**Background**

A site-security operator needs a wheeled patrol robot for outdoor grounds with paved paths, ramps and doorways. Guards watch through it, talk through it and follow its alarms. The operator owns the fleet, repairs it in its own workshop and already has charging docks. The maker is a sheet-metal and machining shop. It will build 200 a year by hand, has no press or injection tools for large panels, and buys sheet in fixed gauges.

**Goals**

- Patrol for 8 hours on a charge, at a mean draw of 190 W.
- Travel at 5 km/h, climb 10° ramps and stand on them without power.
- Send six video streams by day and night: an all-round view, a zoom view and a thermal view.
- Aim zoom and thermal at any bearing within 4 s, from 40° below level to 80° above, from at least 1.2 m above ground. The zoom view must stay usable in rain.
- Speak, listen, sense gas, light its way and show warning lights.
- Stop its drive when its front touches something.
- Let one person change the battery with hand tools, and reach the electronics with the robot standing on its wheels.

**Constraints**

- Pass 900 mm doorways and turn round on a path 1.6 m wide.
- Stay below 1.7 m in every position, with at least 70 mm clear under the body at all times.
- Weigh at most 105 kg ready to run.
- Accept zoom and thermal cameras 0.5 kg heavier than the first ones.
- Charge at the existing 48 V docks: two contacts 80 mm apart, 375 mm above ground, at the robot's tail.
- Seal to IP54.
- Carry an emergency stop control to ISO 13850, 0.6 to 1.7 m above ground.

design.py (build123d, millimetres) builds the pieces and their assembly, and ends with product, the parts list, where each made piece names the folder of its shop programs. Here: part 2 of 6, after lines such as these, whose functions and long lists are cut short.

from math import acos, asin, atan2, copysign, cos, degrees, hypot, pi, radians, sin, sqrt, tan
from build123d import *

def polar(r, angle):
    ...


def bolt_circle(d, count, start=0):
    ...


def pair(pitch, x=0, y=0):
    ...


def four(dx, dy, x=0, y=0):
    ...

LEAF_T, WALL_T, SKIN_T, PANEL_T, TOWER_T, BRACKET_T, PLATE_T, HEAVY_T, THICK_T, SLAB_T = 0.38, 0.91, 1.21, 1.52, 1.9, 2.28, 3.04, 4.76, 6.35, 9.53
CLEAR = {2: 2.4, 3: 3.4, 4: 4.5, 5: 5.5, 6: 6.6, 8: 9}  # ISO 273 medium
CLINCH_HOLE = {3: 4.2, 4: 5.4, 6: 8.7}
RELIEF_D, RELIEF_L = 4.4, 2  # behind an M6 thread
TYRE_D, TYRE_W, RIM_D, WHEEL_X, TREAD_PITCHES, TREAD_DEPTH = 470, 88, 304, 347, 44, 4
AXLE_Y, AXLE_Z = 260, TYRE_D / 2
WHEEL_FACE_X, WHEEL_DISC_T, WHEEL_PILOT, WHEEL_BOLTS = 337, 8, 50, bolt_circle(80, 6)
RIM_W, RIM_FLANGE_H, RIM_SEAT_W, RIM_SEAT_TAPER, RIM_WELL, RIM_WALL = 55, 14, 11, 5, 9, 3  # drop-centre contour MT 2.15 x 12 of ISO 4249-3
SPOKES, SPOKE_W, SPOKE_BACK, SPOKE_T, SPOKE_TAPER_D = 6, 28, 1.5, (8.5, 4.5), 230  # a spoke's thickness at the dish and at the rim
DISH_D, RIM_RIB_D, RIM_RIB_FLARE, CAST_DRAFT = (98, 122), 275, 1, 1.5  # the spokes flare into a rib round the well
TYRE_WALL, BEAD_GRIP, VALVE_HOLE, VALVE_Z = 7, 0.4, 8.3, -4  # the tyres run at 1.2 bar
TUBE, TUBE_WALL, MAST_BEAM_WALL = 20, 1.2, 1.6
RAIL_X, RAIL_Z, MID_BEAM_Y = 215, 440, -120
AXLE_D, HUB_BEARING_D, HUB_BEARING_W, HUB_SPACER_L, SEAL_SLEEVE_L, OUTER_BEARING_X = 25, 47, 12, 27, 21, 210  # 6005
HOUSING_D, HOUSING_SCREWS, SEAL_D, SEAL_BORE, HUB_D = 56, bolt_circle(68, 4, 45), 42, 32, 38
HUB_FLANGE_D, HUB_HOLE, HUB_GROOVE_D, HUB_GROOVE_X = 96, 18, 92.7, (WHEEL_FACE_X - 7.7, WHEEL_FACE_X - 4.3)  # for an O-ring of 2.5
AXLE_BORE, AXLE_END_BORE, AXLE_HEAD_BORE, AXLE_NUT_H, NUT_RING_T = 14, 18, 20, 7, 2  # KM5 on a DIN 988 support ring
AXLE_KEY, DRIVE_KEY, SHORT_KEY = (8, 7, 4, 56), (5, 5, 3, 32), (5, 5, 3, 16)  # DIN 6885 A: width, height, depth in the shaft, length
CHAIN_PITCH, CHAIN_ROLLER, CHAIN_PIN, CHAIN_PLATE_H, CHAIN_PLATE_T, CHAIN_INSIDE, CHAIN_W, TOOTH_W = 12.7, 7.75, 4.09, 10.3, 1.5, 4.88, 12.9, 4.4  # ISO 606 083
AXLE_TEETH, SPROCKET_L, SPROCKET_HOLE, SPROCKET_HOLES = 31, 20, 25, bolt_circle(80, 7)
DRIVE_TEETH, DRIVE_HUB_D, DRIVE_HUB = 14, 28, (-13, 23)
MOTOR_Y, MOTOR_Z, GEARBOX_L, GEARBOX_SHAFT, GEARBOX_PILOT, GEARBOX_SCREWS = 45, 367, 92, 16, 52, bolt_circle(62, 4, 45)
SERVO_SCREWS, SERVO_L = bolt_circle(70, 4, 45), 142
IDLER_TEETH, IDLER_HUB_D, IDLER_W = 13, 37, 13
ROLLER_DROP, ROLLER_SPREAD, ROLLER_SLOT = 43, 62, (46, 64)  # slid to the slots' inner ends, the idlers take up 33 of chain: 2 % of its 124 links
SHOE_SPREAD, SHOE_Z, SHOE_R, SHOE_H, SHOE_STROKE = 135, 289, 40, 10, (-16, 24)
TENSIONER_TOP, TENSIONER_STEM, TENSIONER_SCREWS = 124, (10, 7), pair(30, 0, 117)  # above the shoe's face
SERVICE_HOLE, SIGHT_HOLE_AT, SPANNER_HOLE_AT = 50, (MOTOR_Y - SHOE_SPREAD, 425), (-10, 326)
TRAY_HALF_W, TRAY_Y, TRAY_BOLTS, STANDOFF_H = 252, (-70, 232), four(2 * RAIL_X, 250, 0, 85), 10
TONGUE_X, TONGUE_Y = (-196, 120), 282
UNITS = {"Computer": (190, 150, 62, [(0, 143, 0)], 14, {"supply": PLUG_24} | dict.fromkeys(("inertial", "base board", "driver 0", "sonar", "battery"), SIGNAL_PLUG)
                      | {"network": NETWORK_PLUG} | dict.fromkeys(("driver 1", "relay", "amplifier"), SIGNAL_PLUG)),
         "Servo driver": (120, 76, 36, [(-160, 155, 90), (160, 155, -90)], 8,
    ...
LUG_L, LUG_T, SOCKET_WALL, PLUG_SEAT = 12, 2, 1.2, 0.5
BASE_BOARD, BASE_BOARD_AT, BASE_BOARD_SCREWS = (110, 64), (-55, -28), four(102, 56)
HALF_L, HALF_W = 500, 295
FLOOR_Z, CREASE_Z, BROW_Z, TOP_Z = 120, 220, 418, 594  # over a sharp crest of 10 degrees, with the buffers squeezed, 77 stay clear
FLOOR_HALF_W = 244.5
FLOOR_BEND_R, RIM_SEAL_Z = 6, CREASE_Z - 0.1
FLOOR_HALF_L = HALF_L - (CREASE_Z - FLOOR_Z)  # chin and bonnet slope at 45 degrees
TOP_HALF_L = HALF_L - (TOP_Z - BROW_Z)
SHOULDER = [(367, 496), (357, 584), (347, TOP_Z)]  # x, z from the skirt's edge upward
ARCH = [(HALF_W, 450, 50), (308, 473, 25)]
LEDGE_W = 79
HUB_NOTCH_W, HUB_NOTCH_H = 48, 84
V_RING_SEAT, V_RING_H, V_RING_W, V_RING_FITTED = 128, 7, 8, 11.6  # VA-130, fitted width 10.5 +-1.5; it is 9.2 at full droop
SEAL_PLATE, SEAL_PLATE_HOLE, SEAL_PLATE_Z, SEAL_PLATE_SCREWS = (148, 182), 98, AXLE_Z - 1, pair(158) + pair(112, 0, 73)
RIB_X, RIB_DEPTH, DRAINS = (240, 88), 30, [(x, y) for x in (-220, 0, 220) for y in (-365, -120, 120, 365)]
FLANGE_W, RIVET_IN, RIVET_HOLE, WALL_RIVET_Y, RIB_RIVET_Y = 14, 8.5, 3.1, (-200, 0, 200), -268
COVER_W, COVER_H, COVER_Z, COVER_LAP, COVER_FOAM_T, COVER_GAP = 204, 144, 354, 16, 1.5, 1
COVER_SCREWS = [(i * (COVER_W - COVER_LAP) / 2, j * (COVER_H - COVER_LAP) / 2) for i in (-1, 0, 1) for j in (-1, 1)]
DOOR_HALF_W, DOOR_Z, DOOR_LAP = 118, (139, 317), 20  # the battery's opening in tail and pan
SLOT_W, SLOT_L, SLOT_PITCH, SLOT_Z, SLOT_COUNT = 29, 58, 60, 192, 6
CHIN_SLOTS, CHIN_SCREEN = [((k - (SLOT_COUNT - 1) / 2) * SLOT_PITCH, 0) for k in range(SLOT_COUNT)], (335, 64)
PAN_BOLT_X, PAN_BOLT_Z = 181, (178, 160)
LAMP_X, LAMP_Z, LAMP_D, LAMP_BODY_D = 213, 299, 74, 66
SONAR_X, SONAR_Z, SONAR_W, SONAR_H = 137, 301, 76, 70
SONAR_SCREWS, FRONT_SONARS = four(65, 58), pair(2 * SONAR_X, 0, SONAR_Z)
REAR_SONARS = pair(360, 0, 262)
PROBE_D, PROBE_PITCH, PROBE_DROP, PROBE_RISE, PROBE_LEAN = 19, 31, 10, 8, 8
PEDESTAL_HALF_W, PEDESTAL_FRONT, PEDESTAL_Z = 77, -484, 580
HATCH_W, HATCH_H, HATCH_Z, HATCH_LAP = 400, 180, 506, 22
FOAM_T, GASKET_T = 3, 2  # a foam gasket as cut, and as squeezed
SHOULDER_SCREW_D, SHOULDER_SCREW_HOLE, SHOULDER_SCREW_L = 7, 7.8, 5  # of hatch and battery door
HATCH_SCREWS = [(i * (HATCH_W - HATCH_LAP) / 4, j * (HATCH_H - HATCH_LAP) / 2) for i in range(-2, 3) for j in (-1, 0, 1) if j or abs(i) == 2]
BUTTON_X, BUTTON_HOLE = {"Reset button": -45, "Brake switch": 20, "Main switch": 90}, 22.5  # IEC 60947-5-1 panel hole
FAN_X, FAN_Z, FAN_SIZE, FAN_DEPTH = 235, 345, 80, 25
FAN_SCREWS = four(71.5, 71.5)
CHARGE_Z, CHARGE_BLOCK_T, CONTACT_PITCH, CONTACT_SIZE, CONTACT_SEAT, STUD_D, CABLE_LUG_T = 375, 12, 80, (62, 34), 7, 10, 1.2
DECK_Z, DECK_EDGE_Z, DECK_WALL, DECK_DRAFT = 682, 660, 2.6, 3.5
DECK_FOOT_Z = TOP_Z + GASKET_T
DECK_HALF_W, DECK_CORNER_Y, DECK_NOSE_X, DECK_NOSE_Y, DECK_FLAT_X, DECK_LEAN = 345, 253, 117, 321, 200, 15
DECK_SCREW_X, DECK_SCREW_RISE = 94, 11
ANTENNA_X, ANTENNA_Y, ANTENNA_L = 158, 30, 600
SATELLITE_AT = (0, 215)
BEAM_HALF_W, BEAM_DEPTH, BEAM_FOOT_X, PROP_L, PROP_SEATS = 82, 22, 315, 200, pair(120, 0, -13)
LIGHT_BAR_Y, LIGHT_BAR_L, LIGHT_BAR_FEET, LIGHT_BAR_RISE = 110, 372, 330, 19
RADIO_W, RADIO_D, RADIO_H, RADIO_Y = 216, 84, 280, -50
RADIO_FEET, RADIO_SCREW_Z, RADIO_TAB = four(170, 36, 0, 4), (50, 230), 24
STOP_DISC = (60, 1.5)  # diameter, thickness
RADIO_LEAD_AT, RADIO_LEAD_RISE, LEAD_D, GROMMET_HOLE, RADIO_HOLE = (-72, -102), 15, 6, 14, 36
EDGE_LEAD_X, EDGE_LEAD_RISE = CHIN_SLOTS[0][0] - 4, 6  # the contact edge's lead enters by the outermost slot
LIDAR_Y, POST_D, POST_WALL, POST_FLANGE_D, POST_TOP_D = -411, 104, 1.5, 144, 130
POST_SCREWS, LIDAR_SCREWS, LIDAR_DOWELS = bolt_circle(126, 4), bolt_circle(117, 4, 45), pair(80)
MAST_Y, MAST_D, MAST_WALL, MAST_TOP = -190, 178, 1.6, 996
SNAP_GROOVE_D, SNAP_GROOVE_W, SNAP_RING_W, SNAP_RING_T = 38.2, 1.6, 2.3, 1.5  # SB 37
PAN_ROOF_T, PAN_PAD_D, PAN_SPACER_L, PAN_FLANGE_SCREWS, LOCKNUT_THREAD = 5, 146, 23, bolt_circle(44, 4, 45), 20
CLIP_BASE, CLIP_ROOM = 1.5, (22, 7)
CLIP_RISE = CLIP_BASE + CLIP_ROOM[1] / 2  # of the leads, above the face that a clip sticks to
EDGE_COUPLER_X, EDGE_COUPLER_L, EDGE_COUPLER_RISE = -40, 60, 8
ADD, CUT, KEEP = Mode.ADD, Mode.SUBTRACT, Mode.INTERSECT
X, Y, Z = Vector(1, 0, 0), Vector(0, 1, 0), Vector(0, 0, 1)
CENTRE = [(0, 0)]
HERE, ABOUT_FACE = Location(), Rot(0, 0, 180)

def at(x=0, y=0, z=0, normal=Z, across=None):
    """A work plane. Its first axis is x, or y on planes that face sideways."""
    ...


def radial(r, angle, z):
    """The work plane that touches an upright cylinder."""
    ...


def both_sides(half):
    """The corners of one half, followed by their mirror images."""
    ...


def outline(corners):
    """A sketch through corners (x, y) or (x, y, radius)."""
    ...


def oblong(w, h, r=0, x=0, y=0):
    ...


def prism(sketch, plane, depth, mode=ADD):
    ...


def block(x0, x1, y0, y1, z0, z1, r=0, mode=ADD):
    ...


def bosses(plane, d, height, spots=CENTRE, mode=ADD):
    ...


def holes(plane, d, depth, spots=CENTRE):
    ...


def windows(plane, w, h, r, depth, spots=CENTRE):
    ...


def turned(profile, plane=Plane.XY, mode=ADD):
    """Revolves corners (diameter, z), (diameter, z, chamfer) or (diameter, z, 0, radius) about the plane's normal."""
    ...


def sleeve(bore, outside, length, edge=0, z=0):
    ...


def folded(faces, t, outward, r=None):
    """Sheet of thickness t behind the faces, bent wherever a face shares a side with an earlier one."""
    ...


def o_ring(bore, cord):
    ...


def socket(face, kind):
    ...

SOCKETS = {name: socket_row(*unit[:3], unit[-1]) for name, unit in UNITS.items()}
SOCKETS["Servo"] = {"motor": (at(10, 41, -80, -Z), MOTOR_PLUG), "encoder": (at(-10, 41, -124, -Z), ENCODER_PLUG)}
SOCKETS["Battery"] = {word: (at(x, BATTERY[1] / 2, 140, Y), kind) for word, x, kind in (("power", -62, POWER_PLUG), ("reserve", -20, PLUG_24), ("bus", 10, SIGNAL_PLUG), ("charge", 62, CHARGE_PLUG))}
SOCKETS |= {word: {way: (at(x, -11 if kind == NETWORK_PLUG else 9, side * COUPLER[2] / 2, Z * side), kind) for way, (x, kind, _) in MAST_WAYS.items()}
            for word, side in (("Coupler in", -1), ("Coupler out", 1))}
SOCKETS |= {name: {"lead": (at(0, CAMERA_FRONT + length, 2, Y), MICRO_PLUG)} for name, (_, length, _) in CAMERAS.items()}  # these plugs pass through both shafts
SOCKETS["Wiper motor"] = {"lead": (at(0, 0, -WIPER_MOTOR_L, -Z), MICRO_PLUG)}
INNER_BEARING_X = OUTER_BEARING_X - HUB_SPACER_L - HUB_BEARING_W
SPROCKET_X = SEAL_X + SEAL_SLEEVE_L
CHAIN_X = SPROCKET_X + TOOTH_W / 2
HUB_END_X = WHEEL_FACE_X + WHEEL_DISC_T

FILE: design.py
def key_outline(key, start):
    with BuildSketch() as sketch:
        with Locations((0, start + key[3] / 2)):
            SlotOverall(key[3], key[0], rotation=90)
    return sketch.sketch


def parallel_key(key, shaft, start, mode=ADD):
    prism(key_outline(key, start), radial(shaft / 2 - key[2], 0, 0), key[1], mode)


def keyway_top(key, shaft):
    return shaft / 2 + key[1] - key[2] + 0.3


def keyway(key, shaft, z0, z1):
    block(0, keyway_top(key, shaft), -key[0] / 2, key[0] / 2, z0, z1, mode=CUT)


AXLE_SEAT, AXLE_WAIST = INNER_BEARING_X - NUT_RING_T / 2, (SPROCKET_X - 5, SPROCKET_X + AXLE_KEY[3] + 7)  # the bore is small only under the keyway


def make_axle():
    d, seat, (inner, outer) = AXLE_D - 0.01, AXLE_SEAT, AXLE_WAIST
    with BuildPart() as p:
        turned([(AXLE_END_BORE, seat - 11), (d, seat - 11, 1), (d, seat - 2.5), (AXLE_D - 2.3, seat - 2.5), (AXLE_D - 2.3, seat), (d, seat),  # M25 x 1.5 and its relief
                (d, HUB_END_X), (33, HUB_END_X), (33, HUB_END_X + 5, 1), (AXLE_HEAD_BORE, HUB_END_X + 5),
                (AXLE_HEAD_BORE, outer), (AXLE_BORE, outer - 1.8), (AXLE_BORE, inner + 1.2), (AXLE_END_BORE, inner)])
        parallel_key(AXLE_KEY, AXLE_D, SPROCKET_X + 1, CUT)
    return p.part


def make_axle_plug():
    d = AXLE_HEAD_BORE
    with BuildPart() as p:
        turned([(0, 0), (d - 2.4, 0), (d - 2.4, -8), (d + 0.1, -8, 0.6), (d + 0.1, 0), (d + 4, 0), (d + 4, 1.6, 0.8), (0, 1.6)])
    return p.part


def make_axle_key():
    with BuildPart() as p:
        parallel_key(AXLE_KEY, AXLE_D, SPROCKET_X + 1)
    return p.part


def make_seal_sleeve():
    return sleeve(AXLE_D + 0.05, SEAL_BORE, SEAL_SLEEVE_L, 0.4)


def make_inner_spacer():
    return sleeve(AXLE_D + 0.1, 31, HUB_SPACER_L, 0.4)


def make_outer_spacer():
    return sleeve(HUB_BEARING_D - 5, HUB_BEARING_D - 0.1, HUB_SPACER_L, 0.4)


def make_wheel_hub():
    start, (near, far) = SPROCKET_X + SPROCKET_L, HUB_GROOVE_X
    with BuildPart() as p:
        turned([(AXLE_D, start, 0.5), (HUB_D, start, 0.5), (HUB_D, WHEEL_FACE_X - 12, 4), (HUB_FLANGE_D, WHEEL_FACE_X - 12, 0.5),
                (HUB_FLANGE_D, near), (HUB_GROOVE_D, near), (HUB_GROOVE_D, far), (HUB_FLANGE_D, far), (HUB_FLANGE_D, WHEEL_FACE_X, 0.5),
                (WHEEL_PILOT - 0.1, WHEEL_FACE_X), (WHEEL_PILOT - 0.1, HUB_END_X, 1), (AXLE_D, HUB_END_X, 0.5)])
        keyway(AXLE_KEY, AXLE_D, start, HUB_END_X)
        holes(at(z=WHEEL_FACE_X), 8, 12, WHEEL_BOLTS)
        holes(at(z=WHEEL_FACE_X), HUB_HOLE, 12, bolt_circle(70, 6, 30))
    return p.part


SEAL_PLATE_X = HALF_W + SKIN_T
V_RING_BACK = SEAL_PLATE_X + V_RING_FITTED


def make_seal_plate():
    """Shuts the notches of side wall and pan. It passes over the hub's flange, and the V-ring's lip stays on it through the axle's whole travel."""
    width, height = SEAL_PLATE
    with BuildPart() as p:
        with BuildSketch():
            SlotOverall(height, width, rotation=90)
            with Locations(*SEAL_PLATE_SCREWS):
                Circle(7)
        extrude(amount=SKIN_T)
        holes(at(z=SKIN_T), SEAL_PLATE_HOLE, SKIN_T)
        holes(at(z=SKIN_T), CLEAR[3], SKIN_T, SEAL_PLATE_SCREWS)
    return p.part


def make_seal_drum():
    """Carries the V-ring. The O-ring in the hub's flange seals and drives it, and the wheel keeps it on. Seat and neck have half a degree of draft and more."""
    d, back, front, bore, neck = V_RING_SEAT, V_RING_BACK, V_RING_BACK - V_RING_W, HUB_FLANGE_D + 0.6, WHEEL_FACE_X - 12
    with BuildPart() as p:
        turned([(d - 3.4, front), (d - 0.2, front, 0.5), (d, back), (d + 10, back), (d + 10, back + 1.5), (d + 1, back + 1.5), (bore + 4.3, neck + 1.2, 0, 1.5),
                (bore + 4, WHEEL_FACE_X), (bore, WHEEL_FACE_X), (bore + 0.25, neck, 0, 3), (d - 3.6, back + 0.5, 0, 1.5)])
    return p.part


def make_v_ring():
    d, back, front, lip = V_RING_SEAT, V_RING_BACK, V_RING_BACK - V_RING_W, SEAL_PLATE_X - 0.2
    with BuildPart() as p:
        turned([(d - 0.2, back), (d + V_RING_H, back), (d + 2 * V_RING_H, front + 2), (d + 4, front + 1.5), (d + 2 * V_RING_H, lip + 1), (d + 2 * V_RING_H - 1.5, lip), (d - 0.2, front)])
    return p.part


def make_drum_seal():
    return o_ring(92, 2.5)


def bearing_nut(thread, face, outside, height):
    """DIN 981; it bears with its small face, at z = 0."""
    with BuildPart() as p:
        turned([(thread, 0), (face, 0), (outside, 1.5), (outside, height), (thread, height)])
        for angle in range(0, 360, 90):
            windows(radial(outside / 2, angle, height / 2), height - 2, height, 0, 2)
    return p.part


def make_locknut():
    return bearing_nut(LOCKNUT_THREAD, 26, 32, 6)


def make_axle_nut():
    return bearing_nut(AXLE_D, 32, 38, AXLE_NUT_H)


def make_nut_ring():
    """Turns inside the circlip's lugs, and holds the wider nut clear of them."""
    return sleeve(AXLE_D + 0.1, 35, NUT_RING_T)


def make_hub_circlip():
    """DIN 472 in its groove, with the largest lugs that the standard allows."""
    groove, thickness, lug, back = HUB_BEARING_D + 2.5, 1.75, 6.4, 4.4
    with BuildPart() as p:
        add(sleeve(groove - 2 * lug, groove, thickness))
        with BuildSketch():
            with Locations((back / 4, 0)):
                Circle(groove / 2 - 0.75 * back)
            add(oblong(groove / 2, 24, 0, groove / 4), mode=CUT)
        extrude(amount=thickness, mode=CUT)
        block(0, groove, -5, 5, 0, thickness, mode=CUT)
        holes(at(z=thickness), 2.5, thickness, [polar(groove / 2 - 3.8, angle) for angle in (-23, 23)])
    return p.part


def make_head_circlip():
    """A snap ring without lugs, which touches only the outer ring of a thin bearing."""
    with BuildPart() as p:
        add(sleeve(SNAP_GROOVE_D - 2 * SNAP_RING_W, SNAP_GROOVE_D, SNAP_RING_T))
        block(0, SNAP_GROOVE_D, -3, 3, 0, SNAP_RING_T, mode=CUT)
    return p.part


BEARINGS = {"6005": (25, 32, 47, 12), "6805": (25, 28.8, 37, 7), "6200": (10, 16.4, 30, 9), "625": (5, 8.5, 16, 5)}  # bore, inner ring, outside, width


def make_inner_ring(number):
    bore, ring, _, width = BEARINGS[number]
    return sleeve(bore, ring, width)


def make_outer_ring(number):
    bore, ring, outside, width = BEARINGS[number]
    lip, dip = outside - ring + bore, 0.27 * width
    with BuildPart() as p:  # with its balls and seals as one web
        turned([(ring + 0.1, dip), (lip, dip), (lip, 0), (outside, 0, 0.3), (outside, width, 0.3), (lip, width), (lip, width - dip), (ring + 0.1, width - dip)])
    return p.part


# ---------------------------------------------------------------- wheels
def make_tyre():
    r, w, bead, pitch = TYRE_D / 2, TYRE_W / 2, RIM_D / 2 - BEAD_GRIP, 360 / TREAD_PITCHES
    flange, heel, toe = RIM_D / 2 + RIM_FLANGE_H, RIM_W / 2, RIM_W / 2 - TYRE_WALL
    with BuildPart() as sector:
        with BuildSketch(Plane.XZ.rotated((0, 0, -pitch / 2))):
            with BuildLine():
                for wall in (0, TYRE_WALL):
                    ThreePointArc((r - 17 - wall, 2 + wall - w), (r - 1.5 * wall, 0), (r - 17 - wall, w - wall - 2))
                    for side in (-1, 1):
                        ThreePointArc((r - 17 - wall, side * (w - wall - 2)), (r - 36, side * (w - wall)), (flange, side * (heel - wall)))
                for side in (-1, 1):
                    Polyline((flange, side * heel), (bead + 2, side * heel), (bead, side * (heel - 2)), (bead - 0.4, side * toe), (flange, side * toe))
            make_face()
        revolve(axis=Axis.Z, revolution_arc=pitch)
        for z, drop in ((-26, 7), (-8.5, 1), (8.5, 1), (26, 7)):  # zigzag grooves
            line = both_sides([(6, 2.4), (11, -2.4), (20, -2.4)][::-1])
            prism(outline([(u, z + v + 1.6) for u, v in line] + [(u, z + v - 1.6) for u, v in reversed(line)]), radial(r - TREAD_DEPTH - drop, 0, 0), 20, CUT)
        for side in (-1, 1):  # sipes in the shoulders
            prism(outline([(r, side * 27), (r - 10, side * 27), (r - 26, side * (w + 1)), (r, side * (w + 1))]), at(0, 1.5 + side * 3, 0, -Y), 3, CUT)
    skin = [f for f in sector.faces() if abs(abs(degrees(atan2(f.center().Y, f.center().X))) - pitch / 2) > 1e-3]
    return Solid(Shell([Rot(0, 0, k * pitch) * f for k in range(TREAD_PITCHES) for f in skin]))


RIM_FACE, RIM_FLANGE_D, RIM_WELL_D = WHEEL_FACE_X - WHEEL_X, RIM_D + 2 * RIM_FLANGE_H, RIM_D - 2 * RIM_WELL
RIM_RIB_Z = (SPOKE_BACK - RIM_RIB_FLARE, SPOKE_BACK + SPOKE_T[1] + RIM_RIB_FLARE)
VALVE_SEAT = radial(RIM_WELL_D / 2, 180 / SPOKES, VALVE_Z)


def rim_channel(stock=0):
    """Flanges, bead seats and well, from the inboard side to the outboard one; stock lies on all of them."""
    heel, toe, out = RIM_W / 2, RIM_W / 2 - RIM_SEAT_W, 2 * stock
    half = [(RIM_WELL_D + out, toe - 4 - stock / 2, 0, 3), (RIM_D - 2 * RIM_SEAT_W * tan(radians(RIM_SEAT_TAPER)) + out, toe - stock / 2, 0, 3),
            (RIM_D + out, heel - stock, 0, 2.5), (RIM_FLANGE_D + out, heel - stock, 0, 1.5)]
    return [(d, -z, *corner) for d, z, *corner in reversed(half)] + half


def rim_casting(stock=0):
    """Barrel, tapering spokes and the dish that sits on the hub; stock lies round the barrel and on both faces of the dish's floor."""
    edge, toe, lean = RIM_W / 2 + RIM_WALL + stock, RIM_W / 2 - RIM_SEAT_W + stock / 2, 2 * tan(radians(CAST_DRAFT))
    well, seat, (floor, brim), (root, tip) = RIM_WELL_D - 2 * (RIM_WALL + stock), RIM_D - 2 * (RIM_WALL + stock), DISH_D, SPOKE_T
    back, front = RIM_FACE - stock, RIM_FACE + WHEEL_DISC_T + stock
    inside = [(RIM_FLANGE_D + 2 * stock, edge, 0, 0 if stock else 1), (seat, edge, 0, 5), (seat - 2, toe + 2, 0, 2), (well, toe - 2, 0, 5)]
    rib = [[(RIM_RIB_D - 8, spoke, 0, 3), (RIM_RIB_D - 1, z), (RIM_WELL_D - RIM_WALL, z)] for spoke, z in zip((SPOKE_BACK, SPOKE_BACK + tip), RIM_RIB_Z)]
    with BuildSketch(at(z=SPOKE_BACK)) as openings:
        Circle(RIM_RIB_D / 2)
        Circle(brim / 2 + 3, mode=CUT)
        with PolarLocations(RIM_D / 4, SPOKES):
            Rectangle(RIM_D / 2, SPOKE_W, mode=CUT)
        fillet(openings.vertices(), 8)
    with BuildPart() as p:
        turned([(0, back), (floor + 5 - 2 * stock, back), (brim + 4, SPOKE_BACK, 0, 2), *rib[0], *reversed(rib[1]), (SPOKE_TAPER_D, SPOKE_BACK + tip),
                (brim, SPOKE_BACK + root, 0, 3), (floor + 2 * stock, front, 0, 0.8), (0, front)])
        for depth in (root, -RIM_RIB_FLARE):
            extrude(openings.sketch, depth, taper=-CAST_DRAFT, mode=CUT)
        waist = [(well - lean * (toe - 2), SPOKE_BACK)] if stock else []  # the mould parts at the spokes' back
        turned(rim_channel(stock) + inside + waist + [(d, -z, *corner) for d, z, *corner in reversed(inside)])
    return p.part


def make_rim():
    with BuildPart() as p:
        add(rim_casting())
        turned([(0, 0), (WHEEL_PILOT + 2, 0), (WHEEL_PILOT, 1), (WHEEL_PILOT, WHEEL_DISC_T), (0, WHEEL_DISC_T)], at(z=RIM_FACE), CUT)
        holes(at(z=RIM_FACE + WHEEL_DISC_T), CLEAR[8], WHEEL_DISC_T, WHEEL_BOLTS)
        holes(VALVE_SEAT, VALVE_HOLE, 2 * RIM_WALL)
    return p.part


def make_tyre_valve():
    """Pulled in from the well until its bead snaps behind the rim's wall."""
    d, neck = VALVE_HOLE + 0.6, -RIM_WALL - 0.6
    with BuildPart() as p:
        turned([(0, 4), (13, 4, 1), (13, 0), (d, 0), (d, neck), (d + 0.8, neck), (6, -18), (6, -22), (9, -22), (9, -33, 1), (0, -33)])
    return p.part


# ---------------------------------------------------------------- chain drive
MOTOR_PLATE_X = RAIL_X + TUBE / 2
ROLLER_POST_L = CHAIN_X - 4.5 - MOTOR_PLATE_X - HEAVY_T
IDLERS = pair(2 * ROLLER_SPREAD, MOTOR_Y, MOTOR_Z - ROLLER_DROP)
GEARBOX_SHOULDER, GEARBOX_END = (SPROCKET_X - MOTOR_PLATE_X + z for z in DRIVE_HUB)


def pitch_radius(teeth):
    return CHAIN_PITCH / 2 / sin(pi / teeth)


def sprocket_section(teeth):
    """ISO 606 gaps: a roller seat and two flanks, the first gap on +x."""
    r, seat, flank = pitch_radius(teeth), 0.505 * CHAIN_ROLLER + 0.1, 0.12 * CHAIN_ROLLER * (teeth + 2)
    half, tip = (140 - 90 / teeth) / 2, r + 3
    way = Vector(*polar(1, 180 - half))
    start, centre = Vector(r, 0) + way * seat, Vector(r, 0) + way * (seat + flank)
    end = Vector(*polar(tip, degrees(atan2(centre.Y, centre.X) - acos((tip ** 2 + centre.length ** 2 - flank ** 2) / (2 * tip * centre.length)))))
    middle = centre + ((start + end) / 2 - centre).normalized() * flank
    with BuildSketch() as sketch:
        with BuildLine():
            for k in range(teeth):
                def spot(p, side=1, gap=k):
                    return Vector(p.X, side * p.Y).rotate(Axis.Z, gap * 360 / teeth)

                ThreePointArc(spot(end, -1), spot(middle, -1), spot(start, -1))
                ThreePointArc(spot(start, -1), spot(Vector(r - seat, 0)), spot(start))
                ThreePointArc(spot(start), spot(middle), spot(end))
                ThreePointArc(spot(end), spot(Vector(tip, 0), 1, k + 0.5), spot(end, -1, k + 1))
        make_face()
    return sketch.sketch


AXLE_SPROCKET, DRIVE_SPROCKET = (AXLE_TEETH, AXLE_D, HUB_D + 4, (0, SPROCKET_L)), (DRIVE_TEETH, GEARBOX_SHAFT, DRIVE_HUB_D, DRIVE_HUB)


def sprocket_blank(teeth, bore, hub, ends):
    tip, (back, front) = 2 * (pitch_radius(teeth) + 3.3), ends
    with BuildPart() as p:
        turned([(bore, back, 0.4), *([(hub, back, 0.5), (hub, 0)] if back else []), (tip - 12, 0), (tip, 1), (tip, TOOTH_W - 1), (tip - 12, TOOTH_W),
                (hub, TOOTH_W), (hub, front, 0.5), (bore, front, 0.4)])
    return p.part


def sprocket(teeth, bore, hub, ends, key):
    with BuildPart() as p:
        add(sprocket_blank(teeth, bore, hub, ends))
        prism(sprocket_section(teeth), at(z=ends[0]), ends[1] - ends[0], KEEP)
        keyway(key, bore, *ends)
    return p.part


def make_axle_sprocket():
    with BuildPart() as p:
        add(sprocket(*AXLE_SPROCKET, AXLE_KEY))
        holes(at(z=TOOTH_W), SPROCKET_HOLE, TOOTH_W, SPROCKET_HOLES)
    return p.part


def make_drive_sprocket():
    return sprocket(*DRIVE_SPROCKET, DRIVE_KEY)


def make_end_washer():
    return sleeve(CLEAR[5], 24, BRACKET_T)


def chain_wheels():
    """Sprockets and shoes in the chain's order, anticlockwise: centre, and pitch radius (negative outside the loop)."""
    axles = [(Vector(spot), pitch_radius(AXLE_TEETH)) for spot in pair(2 * AXLE_Y, 0, AXLE_Z)]
    shoes = [(Vector(spot), -SHOE_R - CHAIN_PLATE_H / 2) for spot in pair(2 * SHOE_SPREAD, MOTOR_Y, SHOE_Z + SHOE_R)]
    idlers = [(Vector(spot), -pitch_radius(IDLER_TEETH)) for spot in IDLERS]
    return [*axles, shoes[1], idlers[1], (Vector(MOTOR_Y, MOTOR_Z), pitch_radius(DRIVE_TEETH)), idlers[0], shoes[0]]


def chain_loop(outward):
    """The area inside the chain's pitch line, widened by outward."""
    wheels = [(c, r + outward) for c, r in chain_wheels()]
    spans = []
    for (a, ra), (b, rb) in zip(wheels, wheels[1:] + wheels[:1]):
        normal = (b - a).normalized().rotate(Axis.Z, -degrees(acos((ra - rb) / (b - a).length)))
        spans.append((a + normal * ra, b + normal * rb))
    with BuildSketch() as sketch:
        with BuildLine():
            for (a, b), (c, _) in zip(spans, spans[1:] + spans[:1]):
                Line(a, b)
                TangentArc(b, c, tangent=b - a)
        make_face()
    return sketch.sketch


def make_chain():  # inner links and rollers are drawn as one band that straddles the teeth
    line, inner = chain_loop(0).face().outer_wire(), CHAIN_INSIDE / 2 + CHAIN_PLATE_T
    links = 2 * round(line.length / CHAIN_PITCH / 2)
    pins = [tuple(line @ (k / links))[:2] for k in range(links)]
    with BuildSketch() as plates:
        add([SlotCenterPoint((Vector(a) + Vector(b)) / 2, b, CHAIN_PLATE_H - 2, mode=Mode.PRIVATE) for a, b in zip(pins[::2], pins[1::2])])
    with BuildSketch() as tooth_room:
        add(chain_loop(3.05))
        with Locations(*IDLERS):
            Circle(pitch_radius(IDLER_TEETH) + 8, mode=CUT)
            Circle(pitch_radius(IDLER_TEETH) + 3.05)
    with BuildPart() as p:
        prism(chain_loop(CHAIN_PLATE_H / 2), at(z=-inner), 2 * inner)
        prism(chain_loop(-CHAIN_PLATE_H / 2), at(z=-inner), 2 * inner, CUT)
        prism(tooth_room.sketch, at(z=-CHAIN_INSIDE / 2), CHAIN_INSIDE, CUT)
        for side, head in ((1, inner), (-1, -CHAIN_W / 2)):
            prism(plates.sketch, at(z=side * inner), side * CHAIN_PLATE_T)
            bosses(at(z=head), CHAIN_PIN, CHAIN_W / 2 - inner, pins)
    return p.part


def make_gearbox():
    """Its output face is z = 0."""
    with BuildPart() as p:
        turned([(0, 24 - GEARBOX_L), (70, 24 - GEARBOX_L, 1), (70, 0, 1), (GEARBOX_PILOT, 0), (GEARBOX_PILOT, 3, 0.5), (0, 3)])
        prism(oblong(62, 62, 5), at(z=-GEARBOX_L), 24)
        holes(at(z=3), 20.1, GEARBOX_L + 3)
        holes(at(z=-50.45), 24.1, GEARBOX_L - 55.4)
        holes(at(0, 0, -GEARBOX_L, -Z), 50, 4)
        holes(at(), 5, 10, GEARBOX_SCREWS)
        holes(at(0, 0, -GEARBOX_L, -Z), 5, 12, SERVO_SCREWS)
    return p.part


def make_gearbox_output():
    d, end = GEARBOX_SHAFT - 0.01, GEARBOX_END - 0.5
    with BuildPart() as p:
        turned([(0, -50), (20, -50), (20, GEARBOX_SHOULDER), (d, GEARBOX_SHOULDER), (d, end, 0.5), (0, end)])
        parallel_key(DRIVE_KEY, GEARBOX_SHAFT, GEARBOX_SHOULDER + 2)
        holes(at(z=end), 5, 12.5)
    return p.part


def make_gearbox_input():
    with BuildPart() as p:
        bosses(at(z=5 - GEARBOX_L), 24, GEARBOX_L - 55.5)
        holes(at(0, 0, 5 - GEARBOX_L, -Z), 14, 27)
        keyway(SHORT_KEY, 14, 5 - GEARBOX_L, 32 - GEARBOX_L)
    return p.part


def make_servo():
    with BuildPart() as p:
        prism(oblong(60, 60, 4), at(), -SERVO_L)
        windows(at(z=-8), 14, 14, 5, SERVO_L, four(52, 52))
        bosses(at(), 49.96, 3)
        holes(at(), CLEAR[5], 8, SERVO_SCREWS)
        holes(at(z=3), 14.1, 100)
        for face, kind in SOCKETS["Servo"].values():
            prism(oblong(16, 22), face, -18)
            socket(face, kind)
    return p.part


def make_servo_rotor():
    with BuildPart() as p:
        turned([(0, -96.9), (13.99, -96.9), (13.99, 30, 0.5), (0, 30)])
        parallel_key(SHORT_KEY, 14, 11)
    return p.part


def make_roller_bolt():
    with BuildPart() as p:
        turned([(0, -35), (10, -35, 1), (10, 0), (22, 0), (22, 1), (18, 3), (8, 5), (0, 5)])
        prism(oblong(10.1, 10.1, 1), at(), -4)
    return p.part


def make_roller_post():
    """The bolt clamps bearing and post on the motor plate; the wide foot takes the idler's overhang."""
    with BuildPart() as p:
        turned([(10.2, 0), (30, 0, 0.3), (30, 3), (16, ROLLER_POST_L - 3), (16, ROLLER_POST_L, 0.3), (10.2, ROLLER_POST_L)])
    return p.part


def idler_blank():
    tip, hub, end, side = 2 * (pitch_radius(IDLER_TEETH) + 3.3), IDLER_HUB_D, IDLER_W / 2, TOOTH_W / 2
    with BuildPart() as p:
        turned([(26, -end), (hub, -end, 0.5), (hub, -side), (tip - 12, -side), (tip, 1 - side), (tip, side - 1), (tip - 12, side), (hub, side), (hub, end, 0.5),
                (29.985, end, 0.5), (29.985, -4.5), (26, -4.5)])  # 6200: N7, and retaining compound
    return p.part


def make_idler_sprocket():
    with BuildPart() as p:
        add(idler_blank())
        prism(sprocket_section(IDLER_TEETH), at(z=-IDLER_W / 2), IDLER_W, KEEP)
    return p.part


TENSIONER_FOOT = MOTOR_PLATE_X + TOWER_T - CHAIN_X


def make_tensioner():
    """The spring box, about the face of its shoe and the chain's middle plane."""
    top, low = at(0, TENSIONER_TOP, 0, Y), SHOE_H + SHOE_STROKE[1]
    with BuildPart() as p:
        prism(oblong(20, 16, 3), top, low - TENSIONER_TOP)
        block(-7, 7, TENSIONER_TOP - 14, TENSIONER_TOP, TENSIONER_FOOT, 0)
        block(-21, 21, TENSIONER_TOP - 14, TENSIONER_TOP, TENSIONER_FOOT, TENSIONER_FOOT + 4, 3)
        holes(at(z=TENSIONER_FOOT + 4), CLEAR[4], 4, TENSIONER_SCREWS)
        windows(top, *(size + 0.2 for size in TENSIONER_STEM), 0, TENSIONER_TOP)
    return p.part


def make_tensioner_shoe():
    """The head of its stem ends the stroke, and shows how much of it is left."""
    head = at(0, TENSIONER_TOP - SHOE_STROKE[0], 0, Y)
    with BuildPart() as p:
        bosses(at(0, SHOE_R, -8), 2 * SHOE_R, 16)
        block(-20, 20, -1, SHOE_H, -8, 8, mode=KEEP)
        prism(oblong(*TENSIONER_STEM), head, SHOE_H - head.origin.Y)
        prism(oblong(16, TENSIONER_STEM[1]), head, 3)
    return p.part


# ---------------------------------------------------------------- electronics
def unit_screws(name):
    length, width = UNITS[name][:2]
    return four(length + LUG_L, width - 24) if width > 70 else pair(length + LUG_L)


def unit_places(name):
    return [Pos(x, y, PANEL_T) * Rot(0, 0, turn) for x, y, turn in UNITS[name][3]]


TRAY_SCREWS = [tuple((place * Pos(*spot)).position)[:2] for name in UNITS for place in unit_places(name) for spot in unit_screws(name)]


def make_tray():
    w, (y0, y1), (x0, x1) = TRAY_HALF_W, TRAY_Y, TONGUE_X
    with BuildPart() as p:
        folded([[(-w, y1, PANEL_T), (-w, y0, PANEL_T), (w, y0, PANEL_T), (w, y1, PANEL_T), *[(x, y, PANEL_T, 6) for x, y in ((x1, y1), (x1, TONGUE_Y), (x0, TONGUE_Y), (x0, y1))]],
                *[[(x, y0, PANEL_T), (x, y1, PANEL_T), (x, y1, -16, 4), (x, y0, -16, 4)] for x in (-w, w)]], PANEL_T, Z)
        top = at(z=PANEL_T)
        holes(top, CLEAR[6], PANEL_T, TRAY_BOLTS)
        holes(top, CLINCH_HOLE[4], PANEL_T, TRAY_SCREWS)
        holes(at(*BASE_BOARD_AT, PANEL_T), CLINCH_HOLE[3], PANEL_T, BASE_BOARD_SCREWS)
        for name, (length, width, *_) in UNITS.items():  # air under the larger units
            for place in unit_places(name) if length > 60 and width > 30 else ():
                windows(Plane(place), length - 20, width - 20, 8, PANEL_T)
    return p.part


def make_base_board():
    return bare_board(BASE_BOARD, BASE_BOARD_SCREWS)


def make_unit(name):
    """A boxed unit: case, mounting lugs, cooling fins, and sockets along its lid's front edge."""
    length, width, height, _, fins, _ = UNITS[name]
    with BuildPart() as p:
        prism(oblong(length, width, 3), at(), height)
        prism(oblong(length + 2 * LUG_L, width - 8, 3), at(), LUG_T)
        holes(at(z=LUG_T), CLEAR[4], LUG_T, unit_screws(name))
        if fins:
            windows(at(z=height), length / fins / 2, width - 28, 0, 8, [((k + 0.5 - fins / 2) * length / fins, 14) for k in range(fins)])
        for face, kind in SOCKETS[name].values():
            socket(face, kind)
    return p.part


def make_cable_clip():  # leads lie along y under its sprung latch, which is drawn shut
    width, height = CLIP_ROOM
    with BuildPart() as p:
        prism(oblong(width + 4, 18, 2), at(), CLIP_BASE)
        prism(oblong(width + 3, height + 2.4, 1, 0, CLIP_RISE), at(0, 4, 0, -Y), 8)
        windows(at(0, -4, CLIP_RISE, -Y), width, height, 0, 8)
    return p.part

def make_edge_coupler():
    with BuildPart() as p:
        block(-12, 12, -7, 7, 0, EDGE_COUPLER_RISE + 2, 2)
        turned([(0, 0), (7, 0), (10, 16), (10, EDGE_COUPLER_L - 16), (7, EDGE_COUPLER_L), (0, EDGE_COUPLER_L)], at(-EDGE_COUPLER_L / 2, 0, EDGE_COUPLER_RISE, X))
    return p.part


# ---------------------------------------------------------------- body
def bonnet(x, z, *radius, behind=0):
    """A corner on the bonnet's slope."""
    return (x, -HALF_L + z - BROW_Z + behind, z, *radius)


def bonnet_plane(z):
    return at(*bonnet(0, z), Z - Y)


def chin_plane(z, end=-1):
    return at(0, end * (HALF_L - CREASE_Z + z), z, Y * end - Z)


FRONT = at(0, -HALF_L, 0, -Y)
OPENING_X, OPENING_Y = SHOULDER[-1][0] - LEDGE_W, TOP_HALF_L - LEDGE_W
TAIL_RIVETS = pair(2 * RIB_X[0], 0, RIB_RIVET_Y)
NOSE_RIVETS, WALL_RIVETS = TAIL_RIVETS + pair(2 * RIB_X[1], 0, RIB_RIVET_Y), [(HALF_W - RIVET_IN, y) for y in WALL_RIVET_Y]
UNDER_LIDAR, PEDESTAL_TAB = bonnet_plane(BROW_Z + HALF_L + LIDAR_Y), 16
LIDAR_LEAD_SEAT, LIDAR_LEAD_HOLE = bonnet_plane(UNDER_LIDAR.origin.Z + 15), 25
DOOR_SCREW_X, DOOR_SILL = DOOR_HALF_W + 12, chin_plane(DOOR_Z[0])
DOOR_TAIL_SEATS = [Plane(FRONT.location * Pos(x * DOOR_SCREW_X, z)) for x, z in [(k, DOOR_Z[1] + 12) for k in (-1, 0, 1)] + pair(2, 0, CREASE_Z + 18)]
DOOR_PAN_SEATS = [Plane(DOOR_SILL.location * Pos(x * DOOR_SCREW_X, v)) for x, v in [(k, -12) for k in (-1, 0, 1)] + pair(2, 0, 80)]


def end_panel(sonars, rivets):
    """What nose and tail share: upright face, bonnet with its wings, mitred ledge, sonar seats."""
    folded([both_sides([bonnet(*c) for c in [(HALF_W, BROW_Z), *ARCH, *SHOULDER]]),
            both_sides([(HALF_W, -HALF_L, CREASE_Z), (HALF_W, -HALF_L, BROW_Z)]),
            both_sides([bonnet(*SHOULDER[-1]), (OPENING_X, -OPENING_Y, TOP_Z)])], SKIN_T, Z)
    holes(at(z=TOP_Z), CLEAR[6], SKIN_T, pair(2 * RAIL_X, 0, -AXLE_Y))
    holes(at(z=TOP_Z), RIVET_HOLE, SKIN_T, rivets)
    for x, z in sonars:
        holes(FRONT, CLINCH_HOLE[3], SKIN_T, [(x + u, z + v) for u, v in SONAR_SCREWS])
        windows(FRONT, 56, 27, 10, SKIN_T, [(x, z - PROBE_DROP - 1)])


def make_nose_panel():
    with BuildPart() as p:
        end_panel(FRONT_SONARS, NOSE_RIVETS)
        holes(FRONT, LAMP_BODY_D + 0.5, SKIN_T, pair(2 * LAMP_X, 0, LAMP_Z))
        holes(at(0, MAST_Y, TOP_Z), MAST_D + 16, SKIN_T)
        holes(LIDAR_LEAD_SEAT, LIDAR_LEAD_HOLE, SKIN_T)
        windows(UNDER_LIDAR, TOWER_T + 0.6, PEDESTAL_TAB + 0.3, 0, SKIN_T, pair(2 * PEDESTAL_HALF_W - TOWER_T))  # the pedestal's tabs
    return p.part


def make_tail_panel():
    with BuildPart() as p:
        end_panel(REAR_SONARS, TAIL_RIVETS)
        windows(FRONT, 2 * DOOR_HALF_W, 2 * (DOOR_Z[1] - CREASE_Z), 5, SKIN_T, [(0, CREASE_Z)])
        for seat in DOOR_TAIL_SEATS:
            holes(seat, CLINCH_HOLE[4], SKIN_T)
        hatch = bonnet_plane(HATCH_Z)
        windows(hatch, HATCH_W - 2 * HATCH_LAP, HATCH_H - 2 * HATCH_LAP, 12, SKIN_T)
        holes(hatch, CLINCH_HOLE[4], SKIN_T, HATCH_SCREWS)
        for x in (-FAN_X, FAN_X):
            holes(FRONT, FAN_SIZE - 4, SKIN_T, [(x, FAN_Z)])
            holes(FRONT, CLEAR[4], SKIN_T, [(x + u, FAN_Z + v) for u, v in FAN_SCREWS])
        windows(FRONT, 136, 18, 4, SKIN_T, [(0, CHARGE_Z)])
        holes(FRONT, CLINCH_HOLE[4], SKIN_T, pair(2 * CONTACT_PITCH + 4, 0, CHARGE_Z))
    return p.part


def make_shoulder():
    def along(*corners):
        return list(corners) + [(x, -y, z) for x, y, z in reversed(corners)]

    inside = SKIN_T * sqrt(2)
    edge, knee, top = (bonnet(*c, behind=inside) for c in SHOULDER)
    with BuildPart() as p:
        folded([along(top, (top[0] - inside, top[1], TOP_Z), (OPENING_X, -OPENING_Y, TOP_Z)), along(top, knee), along(knee, edge)], SKIN_T, Z)
        holes(at(z=TOP_Z), RIVET_HOLE, SKIN_T, WALL_RIVETS)
        holes(at(BEAM_FOOT_X, 0, TOP_Z), 7, SKIN_T)
    return p.part


def flanged(corners, sides):
    """A flat through the corners, with a flange behind each of the numbered sides, by which it is bonded inside the skin."""
    flats = [[(x, y, 0, *radius) for x, y, *radius in corners]]
    for k in sides:
        a, b = Vector(corners[k][:2]), Vector(corners[k + 1][:2])
        a, b = a + (b - a).normalized() * 4, b + (a - b).normalized() * 4
        flats.append([(a.X, a.Y, 0), (b.X, b.Y, 0), (b.X, b.Y, -FLANGE_W, 3), (a.X, a.Y, -FLANGE_W, 3)])
    folded(flats, WALL_T, Z)


INNER_BROW, INNER_TOP = (HALF_L - SKIN_T, BROW_Z - SKIN_T * tan(pi / 8)), (TOP_HALF_L - SKIN_T * tan(pi / 8), TOP_Z - SKIN_T)


def make_side_wall():  # guards the chain
    with BuildPart() as p:
        flanged(both_sides([(INNER_BROW[0], CREASE_Z), INNER_BROW, INNER_TOP]), range(5))
        holes(at(0, INNER_TOP[1], -RIVET_IN, Y), RIVET_HOLE, WALL_T, [(y, 0) for y in WALL_RIVET_Y])
        windows(at(), HUB_NOTCH_W, HUB_NOTCH_H, 20, WALL_T, pair(2 * AXLE_Y, 0, AXLE_Z))
        for y in (-AXLE_Y, AXLE_Y):
            holes(at(y, SEAL_PLATE_Z), CLINCH_HOLE[3], WALL_T, SEAL_PLATE_SCREWS)
        holes(at(), SERVICE_HOLE, WALL_T, [SIGHT_HOLE_AT])
        windows(at(MOTOR_Y, COVER_Z), COVER_W - 2 * COVER_LAP, COVER_H - 2 * COVER_LAP, 10, WALL_T)
        holes(at(MOTOR_Y, COVER_Z), CLINCH_HOLE[3], WALL_T, COVER_SCREWS)
    return p.part


def make_chain_cover():
    """Behind it lie the idlers' nuts, the drive sprocket, the gearbox's screws and the chain's connecting link."""
    with BuildPart() as p:
        prism(oblong(COVER_W, COVER_H, 8), at(), WALL_T)
        holes(at(z=WALL_T), CLEAR[3], WALL_T, COVER_SCREWS)
        holes(at(-MOTOR_Y, -COVER_Z, WALL_T), SERVICE_HOLE, WALL_T, [SPANNER_HOLE_AT])
    return p.part


def make_service_plug():
    d = SERVICE_HOLE
    with BuildPart() as p:
        turned([(0, 0), (d - 5, 0), (d - 5, -WALL_T - 2), (d + 2.4, -WALL_T - 2, 1), (d + 2.4, -WALL_T), (d + 0.4, -WALL_T), (d + 0.4, 0), (d + 6, 0), (d + 6, 2, 1), (0, 2)])
    return p.part


def make_cover_gasket():
    with BuildPart() as p:
        prism(oblong(COVER_W, COVER_H, 8), at(), COVER_FOAM_T)
        windows(at(z=COVER_FOAM_T), COVER_W - 2 * COVER_LAP, COVER_H - 2 * COVER_LAP, 10, COVER_FOAM_T)
        holes(at(z=COVER_FOAM_T), CLEAR[4], COVER_FOAM_T, COVER_SCREWS)
    return p.part


def make_body_rib():
    """Stiffens bonnet and ledge beside the pedestal, and beside the screws that hold the body."""
    (front, brow), (edge, top), back = INNER_BROW, INNER_TOP, 4 - AXLE_Y
    with BuildPart() as p:
        flanged([(-front, brow), (-edge, top), (back, top), (back, top - 14, 4), (12 - TOP_HALF_L, top - RIB_DEPTH, 30), (20 - front, brow - 20, 4)], range(2))
        holes(at(RIB_RIVET_Y, top, -RIVET_IN, Y), RIVET_HOLE, WALL_T)
    return p.part


def door_line(lap, out):
    """Down the tail and the chin, so far beyond the battery's opening and so far outside the skin: y and z."""
    low = DOOR_SILL.from_local_coords((0, -lap, out))
    return [(-HALF_L - out, DOOR_Z[1] + lap), (-HALF_L - out, CREASE_Z - out * tan(pi / 8)), (low.Y, low.Z)]


def make_battery_door():
    w, (top, crease, low) = DOOR_HALF_W + DOOR_LAP, door_line(DOOR_LAP, GASKET_T + SKIN_T)
    with BuildPart() as p:
        folded([both_sides([(w, *crease), (w, *end, 6)]) for end in (low, top)], SKIN_T, -Y)
        for seat in DOOR_TAIL_SEATS + DOOR_PAN_SEATS:
            holes(seat.offset(GASKET_T + SKIN_T), SHOULDER_SCREW_HOLE, SKIN_T)
    return p.part


def make_door_seal():
    """Foam tape on the door; the shoulder screws beside it stop the door at the right squeeze."""
    with BuildPart() as p:
        for lap, mode in ((7, ADD), (1, CUT)):
            prism(outline(door_line(lap, GASKET_T) + door_line(lap, GASKET_T - FOAM_T)[::-1]), at(-DOOR_HALF_W - lap, 0, 0, X), 2 * (DOOR_HALF_W + lap), mode)
    return p.part


def make_pedestal():
    """Top and sides are folded from the front; their seams are welded and dressed."""
    t = TOWER_T
    w, y0, y1 = PEDESTAL_HALF_W, PEDESTAL_FRONT, bonnet(0, PEDESTAL_Z - t)[1]
    foot, between = BROW_Z + HALF_L + y0 + 4.5, w - t - 0.2  # the slit under the front drains it
    tab = [UNDER_LIDAR.from_local_coords((0, end * PEDESTAL_TAB / 2, -depth)) for end, depth in ((1, 0), (1, 3), (-1, 3), (-1, 0))]
    with BuildPart() as p:
        folded([both_sides([(w, y0, PEDESTAL_Z), (w, y0, foot)]), both_sides([(between, y0, PEDESTAL_Z), (between, y1, PEDESTAL_Z)]),
                *[[(x, y0, PEDESTAL_Z), (x, y1, PEDESTAL_Z), (x, y1, PEDESTAL_Z - t), *[(x, c.Y, c.Z) for c in tab], bonnet(x, foot), (x, y0, foot)] for x in (-w, w)]], t, -Y)
        holes(at(0, LIDAR_Y, PEDESTAL_Z), 80, t)
        holes(at(0, LIDAR_Y, PEDESTAL_Z), CLINCH_HOLE[4], t, POST_SCREWS)
    return p.part


def make_lidar_grommet():
    return grommet(SKIN_T, LIDAR_LEAD_HOLE, 4.5)


def hip(z):
    """Where chin and flank of the belly pan meet."""
    return FLOOR_HALF_W + (HALF_W - FLOOR_HALF_W) * (z - FLOOR_Z) / (CREASE_Z - FLOOR_Z), FLOOR_HALF_L + z - FLOOR_Z, z


def make_belly_pan():
    low, high, seam = hip(FLOOR_Z), hip(CREASE_Z - 1.5), SKIN_T * sqrt(2) + 0.3
    notch = hip(AXLE_Z - HUB_NOTCH_H / 2)
    flank = [(low[0], low[1] - seam, low[2]), (high[0], high[1] - seam, high[2]), (high[0], AXLE_Y + HUB_NOTCH_W / 2, high[2]),
             (notch[0], AXLE_Y + HUB_NOTCH_W / 2, notch[2], 6), (notch[0], AXLE_Y - HUB_NOTCH_W / 2, notch[2], 6), (high[0], AXLE_Y - HUB_NOTCH_W / 2, high[2])]
    flank += [(c[0], -c[1], *c[2:]) for c in reversed(flank)]
    with BuildPart() as p:
        folded([both_sides([low, (low[0], -low[1], FLOOR_Z)]),
                *[both_sides([(x, end * y, z) for x, y, z in (low, high)]) for end in (-1, 1)],
                *[[(side * c[0], *c[1:]) for c in flank] for side in (-1, 1)]], SKIN_T, -Z, FLOOR_BEND_R)
        windows(chin_plane(SLOT_Z), SLOT_W, SLOT_L, 11, SKIN_T, CHIN_SLOTS)
        for end in (-1, 1):
            for z in PAN_BOLT_Z:
                holes(chin_plane(z, end), 7, SKIN_T, pair(2 * PAN_BOLT_X))
        holes(at(z=FLOOR_Z + SKIN_T), 3, SKIN_T, DRAINS)
        windows(Plane(ABOUT_FACE * DOOR_SILL.location), 2 * DOOR_HALF_W, 200, 3, SKIN_T, [(0, 100)])
        for seat in DOOR_PAN_SEATS:
            holes(Plane(ABOUT_FACE * seat.location), CLINCH_HOLE[4], SKIN_T)
    return p.part


def rim_seal(y0, y1, x0):
    """Foam tape inside the body's lower edge, between the hubs; the pan's rim presses a third into it."""
    w, length = HALF_W - WALL_T, HALF_L - SKIN_T
    with BuildPart() as p:
        block(x0, w, y0, y1, -3, 3)
        windows(at(z=3), 2 * w - 12, 2 * length - 12, 0, 6)
    return p.part


def make_end_seal():
    return rim_seal(SKIN_T - HALF_L, -AXLE_Y - HUB_NOTCH_W / 2, WALL_T - HALF_W)


def make_corner_seal():
    return rim_seal(SKIN_T - HALF_L, -AXLE_Y - HUB_NOTCH_W / 2, DOOR_HALF_W)


def make_side_seal():
    return rim_seal(HUB_NOTCH_W / 2 - AXLE_Y, AXLE_Y - HUB_NOTCH_W / 2, 0)


def make_notch_pad():
    """Brings the pan's flank out flush with the body's side, behind the seal plate."""
    outside = SEAL_PLATE_HOLE + 14
    low, high, top = SEAL_PLATE_Z - outside / 2 - 1, CREASE_Z - 1.5, CREASE_Z - 0.2
    with BuildPart() as p:
        prism(outline([(hip(low)[0], low), (HALF_W, low), (HALF_W, top), (hip(high)[0] - 0.5, top), (hip(high)[0], high)]), at(0, outside / 2, 0, -Y), outside)
        add(at(HALF_W, 0, SEAL_PLATE_Z, -X) * sleeve(SEAL_PLATE_HOLE, outside, 30), mode=KEEP)
    return p.part


def make_chin_grille():
    """Keeps fingers out of the slots, and holds the grommet of the contact edge's lead."""
    with BuildPart() as p:
        prism(oblong(*CHIN_SCREEN, 4), at(), SKIN_T)
        windows(at(z=SKIN_T), 5, SLOT_L - 8, 2, SKIN_T, [(x + u, 0) for x, _ in CHIN_SLOTS[1:] for u in (-8, 0, 8)])
        holes(at(z=SKIN_T), GROMMET_HOLE, SKIN_T, [(EDGE_LEAD_X, -EDGE_LEAD_RISE)])
    return p.part


def make_chin_screen():
    """Open-cell foam behind the grille: it passes sound and air, and keeps spray out."""
    with BuildPart() as p:
        prism(oblong(CHIN_SCREEN[0] - SLOT_PITCH, CHIN_SCREEN[1], 4, SLOT_PITCH / 2), at(), FOAM_T)
    return p.part


def deck_plan(inset):
    """The deck's foot, with its front and rear facets run out to a point."""
    rake = (DECK_NOSE_Y - DECK_CORNER_Y) / (DECK_HALF_W - DECK_NOSE_X)
    tip, x = DECK_NOSE_Y + rake * DECK_NOSE_X - inset * hypot(1, rake), DECK_HALF_W - inset
    return outline(both_sides([(0, -tip), (x, rake * x - tip), (x, tip - rake * x), (0, tip)]))


def deck_facet(end=-1):
    return at(0, end * DECK_NOSE_Y, DECK_FOOT_Z, (0, end * cos(radians(DECK_LEAN)), sin(radians(DECK_LEAN))), X * -end)


def deck_form(inset):
    """The solid that the deck's outside (inset 0) or inside (its wall) encloses."""
    reach, fall = DECK_HALF_W - DECK_FLAT_X, DECK_Z - DECK_EDGE_Z
    crown, top = (reach ** 2 + fall ** 2) / (2 * fall) - inset, DECK_Z - inset
    knee = DECK_FLAT_X + crown * tan(radians(10))
    with BuildPart() as p:
        extrude(at(z=DECK_FOOT_Z) * deck_plan(inset), DECK_Z - DECK_FOOT_Z + 5, taper=DECK_DRAFT)
        for end in (-1, 1):
            split(bisect_by=deck_facet(end).offset(-inset), keep=Keep.BOTTOM)
        prism(outline(both_sides([(knee, top, crown), (knee + 400, top - 400 * tan(radians(20)))])), at(0, HALF_L, 0, -Y), 2 * HALF_L, KEEP)
        fillet([e for e in p.edges() if e.center().Z > DECK_FOOT_Z + 1 and abs(abs(e.center().X) - DECK_FLAT_X) > 0.1], 9 - inset)
    return p.part


ANTENNAS = pair(2 * ANTENNA_X, 0, ANTENNA_Y)
DECK_HOLES = [(MAST_D + 10, [(0, MAST_Y)]), (16.5, [*ANTENNAS, SATELLITE_AT]), (RADIO_HOLE, [(0, RADIO_Y)]), (GROMMET_HOLE, [RADIO_LEAD_AT, (0, LIGHT_BAR_Y)]),
              (CLEAR[5], pair(LIGHT_BAR_FEET, 0, LIGHT_BAR_Y)), (CLEAR[4], [(x, RADIO_Y + y) for x, y in RADIO_FEET])]


def make_deck():
    with BuildPart() as p:
        add(deck_form(0))
        add(deck_form(DECK_WALL), mode=CUT)
        for d, spots in DECK_HOLES:
            holes(at(z=DECK_Z), d, 10, spots)
        for end in (-1, 1):
            holes(deck_facet(end), 5, DECK_WALL, pair(2 * DECK_SCREW_X, 0, DECK_SCREW_RISE))
    return p.part


BEAM_Z = DECK_Z - DECK_WALL
BEAM_BACK = at(0, BEAM_HALF_W, BEAM_Z, Y, -X)


def make_deck_beam():
    """A channel bonded under the deck. It carries radio box and antennas, and stands on the body's ledges."""
    x, w, heel, sole = DECK_FLAT_X, BEAM_HALF_W, BEAM_FOOT_X - 15, TOP_Z + SKIN_T
    flats = [both_sides([(x, -w, BEAM_Z), (x, w, BEAM_Z)])]
    for s in (-1, 1):
        flats += [both_sides([(x - 4, s * w, BEAM_Z), (x - 4, s * w, BEAM_Z - BEAM_DEPTH, 4)]),
                  [(s * x, 6 - w, BEAM_Z), (s * x, w - 6, BEAM_Z), (s * heel, 30, sole), (s * heel, -30, sole)],
                  [(s * heel, -30, sole), (s * heel, 30, sole), (s * (heel + 27), 30, sole, 5), (s * (heel + 27), -30, sole, 5)]]
    with BuildPart() as p:
        folded(flats, SKIN_T, Z)
        top, radio = at(z=BEAM_Z), at(0, RADIO_Y, BEAM_Z)
        holes(top, 16.5, SKIN_T, ANTENNAS)
        windows(top, 200, 78, 12, SKIN_T, [(0, 27)])
        windows(top, 74, 50, 12, SKIN_T, pair(284, 0, -41))
        holes(radio, RADIO_HOLE + 7, SKIN_T)
        holes(radio, CLEAR[5], SKIN_T, RADIO_FEET)
        holes(BEAM_BACK, CLINCH_HOLE[6], SKIN_T, PROP_SEATS)
        holes(at(z=sole), CLINCH_HOLE[6], SKIN_T, pair(2 * BEAM_FOOT_X))
        for s in (-1, 1):
            leg = at(s * (x + heel) / 2, 0, (BEAM_Z + sole) / 2, (s * (BEAM_Z - sole), 0, heel - x), Y * s)
            prism(outline(both_sides([(12, -42, 8), (44, 48, 8)])), leg, -SKIN_T, CUT)
    return p.part


def make_antenna_plate():
    return sleeve(16.5, 64, PLATE_T)


def make_deck_prop():
    """Stowed in the beam's back. Screwed into a foot of the beam, with its pin in the ledge's hole, it holds the raised deck."""
    with BuildPart() as p:
        turned([(0, -9), (6, -9, 0.7), (6, -RELIEF_L), (RELIEF_D, -RELIEF_L), (RELIEF_D, 0), (10, 0), (10, PROP_L - 6, 0.4), (6, PROP_L - 6), (6, PROP_L, 1), (0, PROP_L)])
    return p.part


def make_deck_gasket():
    with BuildPart() as p:
        for inset, mode in ((-1, ADD), (7, CUT)):
            prism(deck_plan(inset) & oblong(2 * DECK_HALF_W + 10, 2 * (DECK_NOSE_Y - inset)), at(), FOAM_T, mode)
        windows(at(z=FOAM_T), 26, 12, 2, FOAM_T, four(2 * DECK_SCREW_X, 2 * DECK_NOSE_Y - 18))  # round the clips
    return p.part


def make_deck_clip():
    face = deck_facet().offset(-DECK_WALL)
    root = face.origin - face.y_dir * ((face.origin.Z - TOP_Z) / face.y_dir.Z)
    tip = root + face.y_dir * 24
    with BuildPart() as p:
        folded([both_sides([(12, root.Y, TOP_Z), (12, root.Y + 26, TOP_Z, 3)]), both_sides([(12, root.Y, TOP_Z), (12, tip.Y, tip.Z, 3)])], BRACKET_T, -Z)
        holes(face, CLINCH_HOLE[4], BRACKET_T, [(0, DECK_SCREW_RISE)])
    return p.part


def probe_plane(x):
    return at(x, -PROBE_DROP, PROBE_RISE, (0, sin(radians(PROBE_LEAN)), cos(radians(PROBE_LEAN))))


def make_sonar_plate():
    with BuildPart() as p:
        prism(oblong(SONAR_W, SONAR_H, 5), at(), 2.5)
        for x, _ in pair(PROBE_PITCH):
            prism(oblong(28, 54, 13.9, 0, 13), probe_plane(x), -12)
        split(bisect_by=Plane.XY)
        for x, _ in pair(PROBE_PITCH):
            holes(probe_plane(x), PROBE_D, 14)
        holes(at(z=2.5), CLEAR[3], 2.5, SONAR_SCREWS)
    return p.part


def make_sonar_probe():
    with BuildPart() as p:
        turned([(0, -20), (PROBE_D - 0.1, -20, 1), (PROBE_D - 0.1, 0), (23, 0), (23, 2, 0.8), (17, 2), (17, 0.8), (15.5, 0.8), (15.5, 2), (0, 2)])
    return p.part


def make_headlamp():
    with BuildPart() as p:
        turned([(0, -36), (50, -36, 4), (50, -18), (LAMP_BODY_D, -14), (LAMP_BODY_D, 0), (LAMP_D, 0), (LAMP_D, 3, 0.8), (LAMP_D - 5, 3), (LAMP_D - 5, 1), (0, 1)])
        for x, y in CENTRE + bolt_circle(47, 8):
            turned([(0, -5), (3.5, -5), (3.5, -7), (7, -7), (17, 1), (0, 1)], at(x, y), CUT)
    return p.part


def make_headlamp_lens():
    with BuildPart() as p:
        turned([(0, 1), (LAMP_D - 5, 1), (LAMP_D - 5, 4, 1), (0, 4)])
    return p.part


def make_headlamp_nut():
    return sleeve(LAMP_BODY_D, LAMP_D + 2, 6, 0.5)


def make_hatch():
    with BuildPart() as p:
        prism(oblong(HATCH_W, HATCH_H, 12), at(), SKIN_T)
        holes(at(z=SKIN_T), SHOULDER_SCREW_HOLE, SKIN_T, HATCH_SCREWS)
        holes(at(z=SKIN_T), BUTTON_HOLE, SKIN_T, [(x, 0) for x in BUTTON_X.values()])
    return p.part


def make_hatch_gasket():
    with BuildPart() as p:
        prism(oblong(HATCH_W, HATCH_H, 12), at(), FOAM_T)
        windows(at(z=FOAM_T), HATCH_W - 2 * HATCH_LAP, HATCH_H - 2 * HATCH_LAP, 12, FOAM_T)
        holes(at(z=FOAM_T), 8.5, FOAM_T, HATCH_SCREWS)
    return p.part


def panel_switch(*head):
    with BuildPart() as p:
        turned([(0, -42), (20, -42), (20, -14), (22, -14), (22, 0), (30, 0), (30, 9), *head])
    return p.part


def make_stop_button():
    return panel_switch((18, 9), (18, 16), (40, 16), (40, 28, 5), (0, 28))


def make_stop_disc():
    """The yellow background of the stop button, which clamps it on the roof."""
    return sleeve(BUTTON_HOLE, *STOP_DISC)


def make_reset_button():
    return panel_switch((22, 9), (22, 12, 1), (0, 12))


def make_brake_switch():
    with BuildPart() as p:
        add(panel_switch((20, 9), (20, 18, 1), (0, 18)))
        windows(at(z=18), 2, 9, 0, 8)
    return p.part
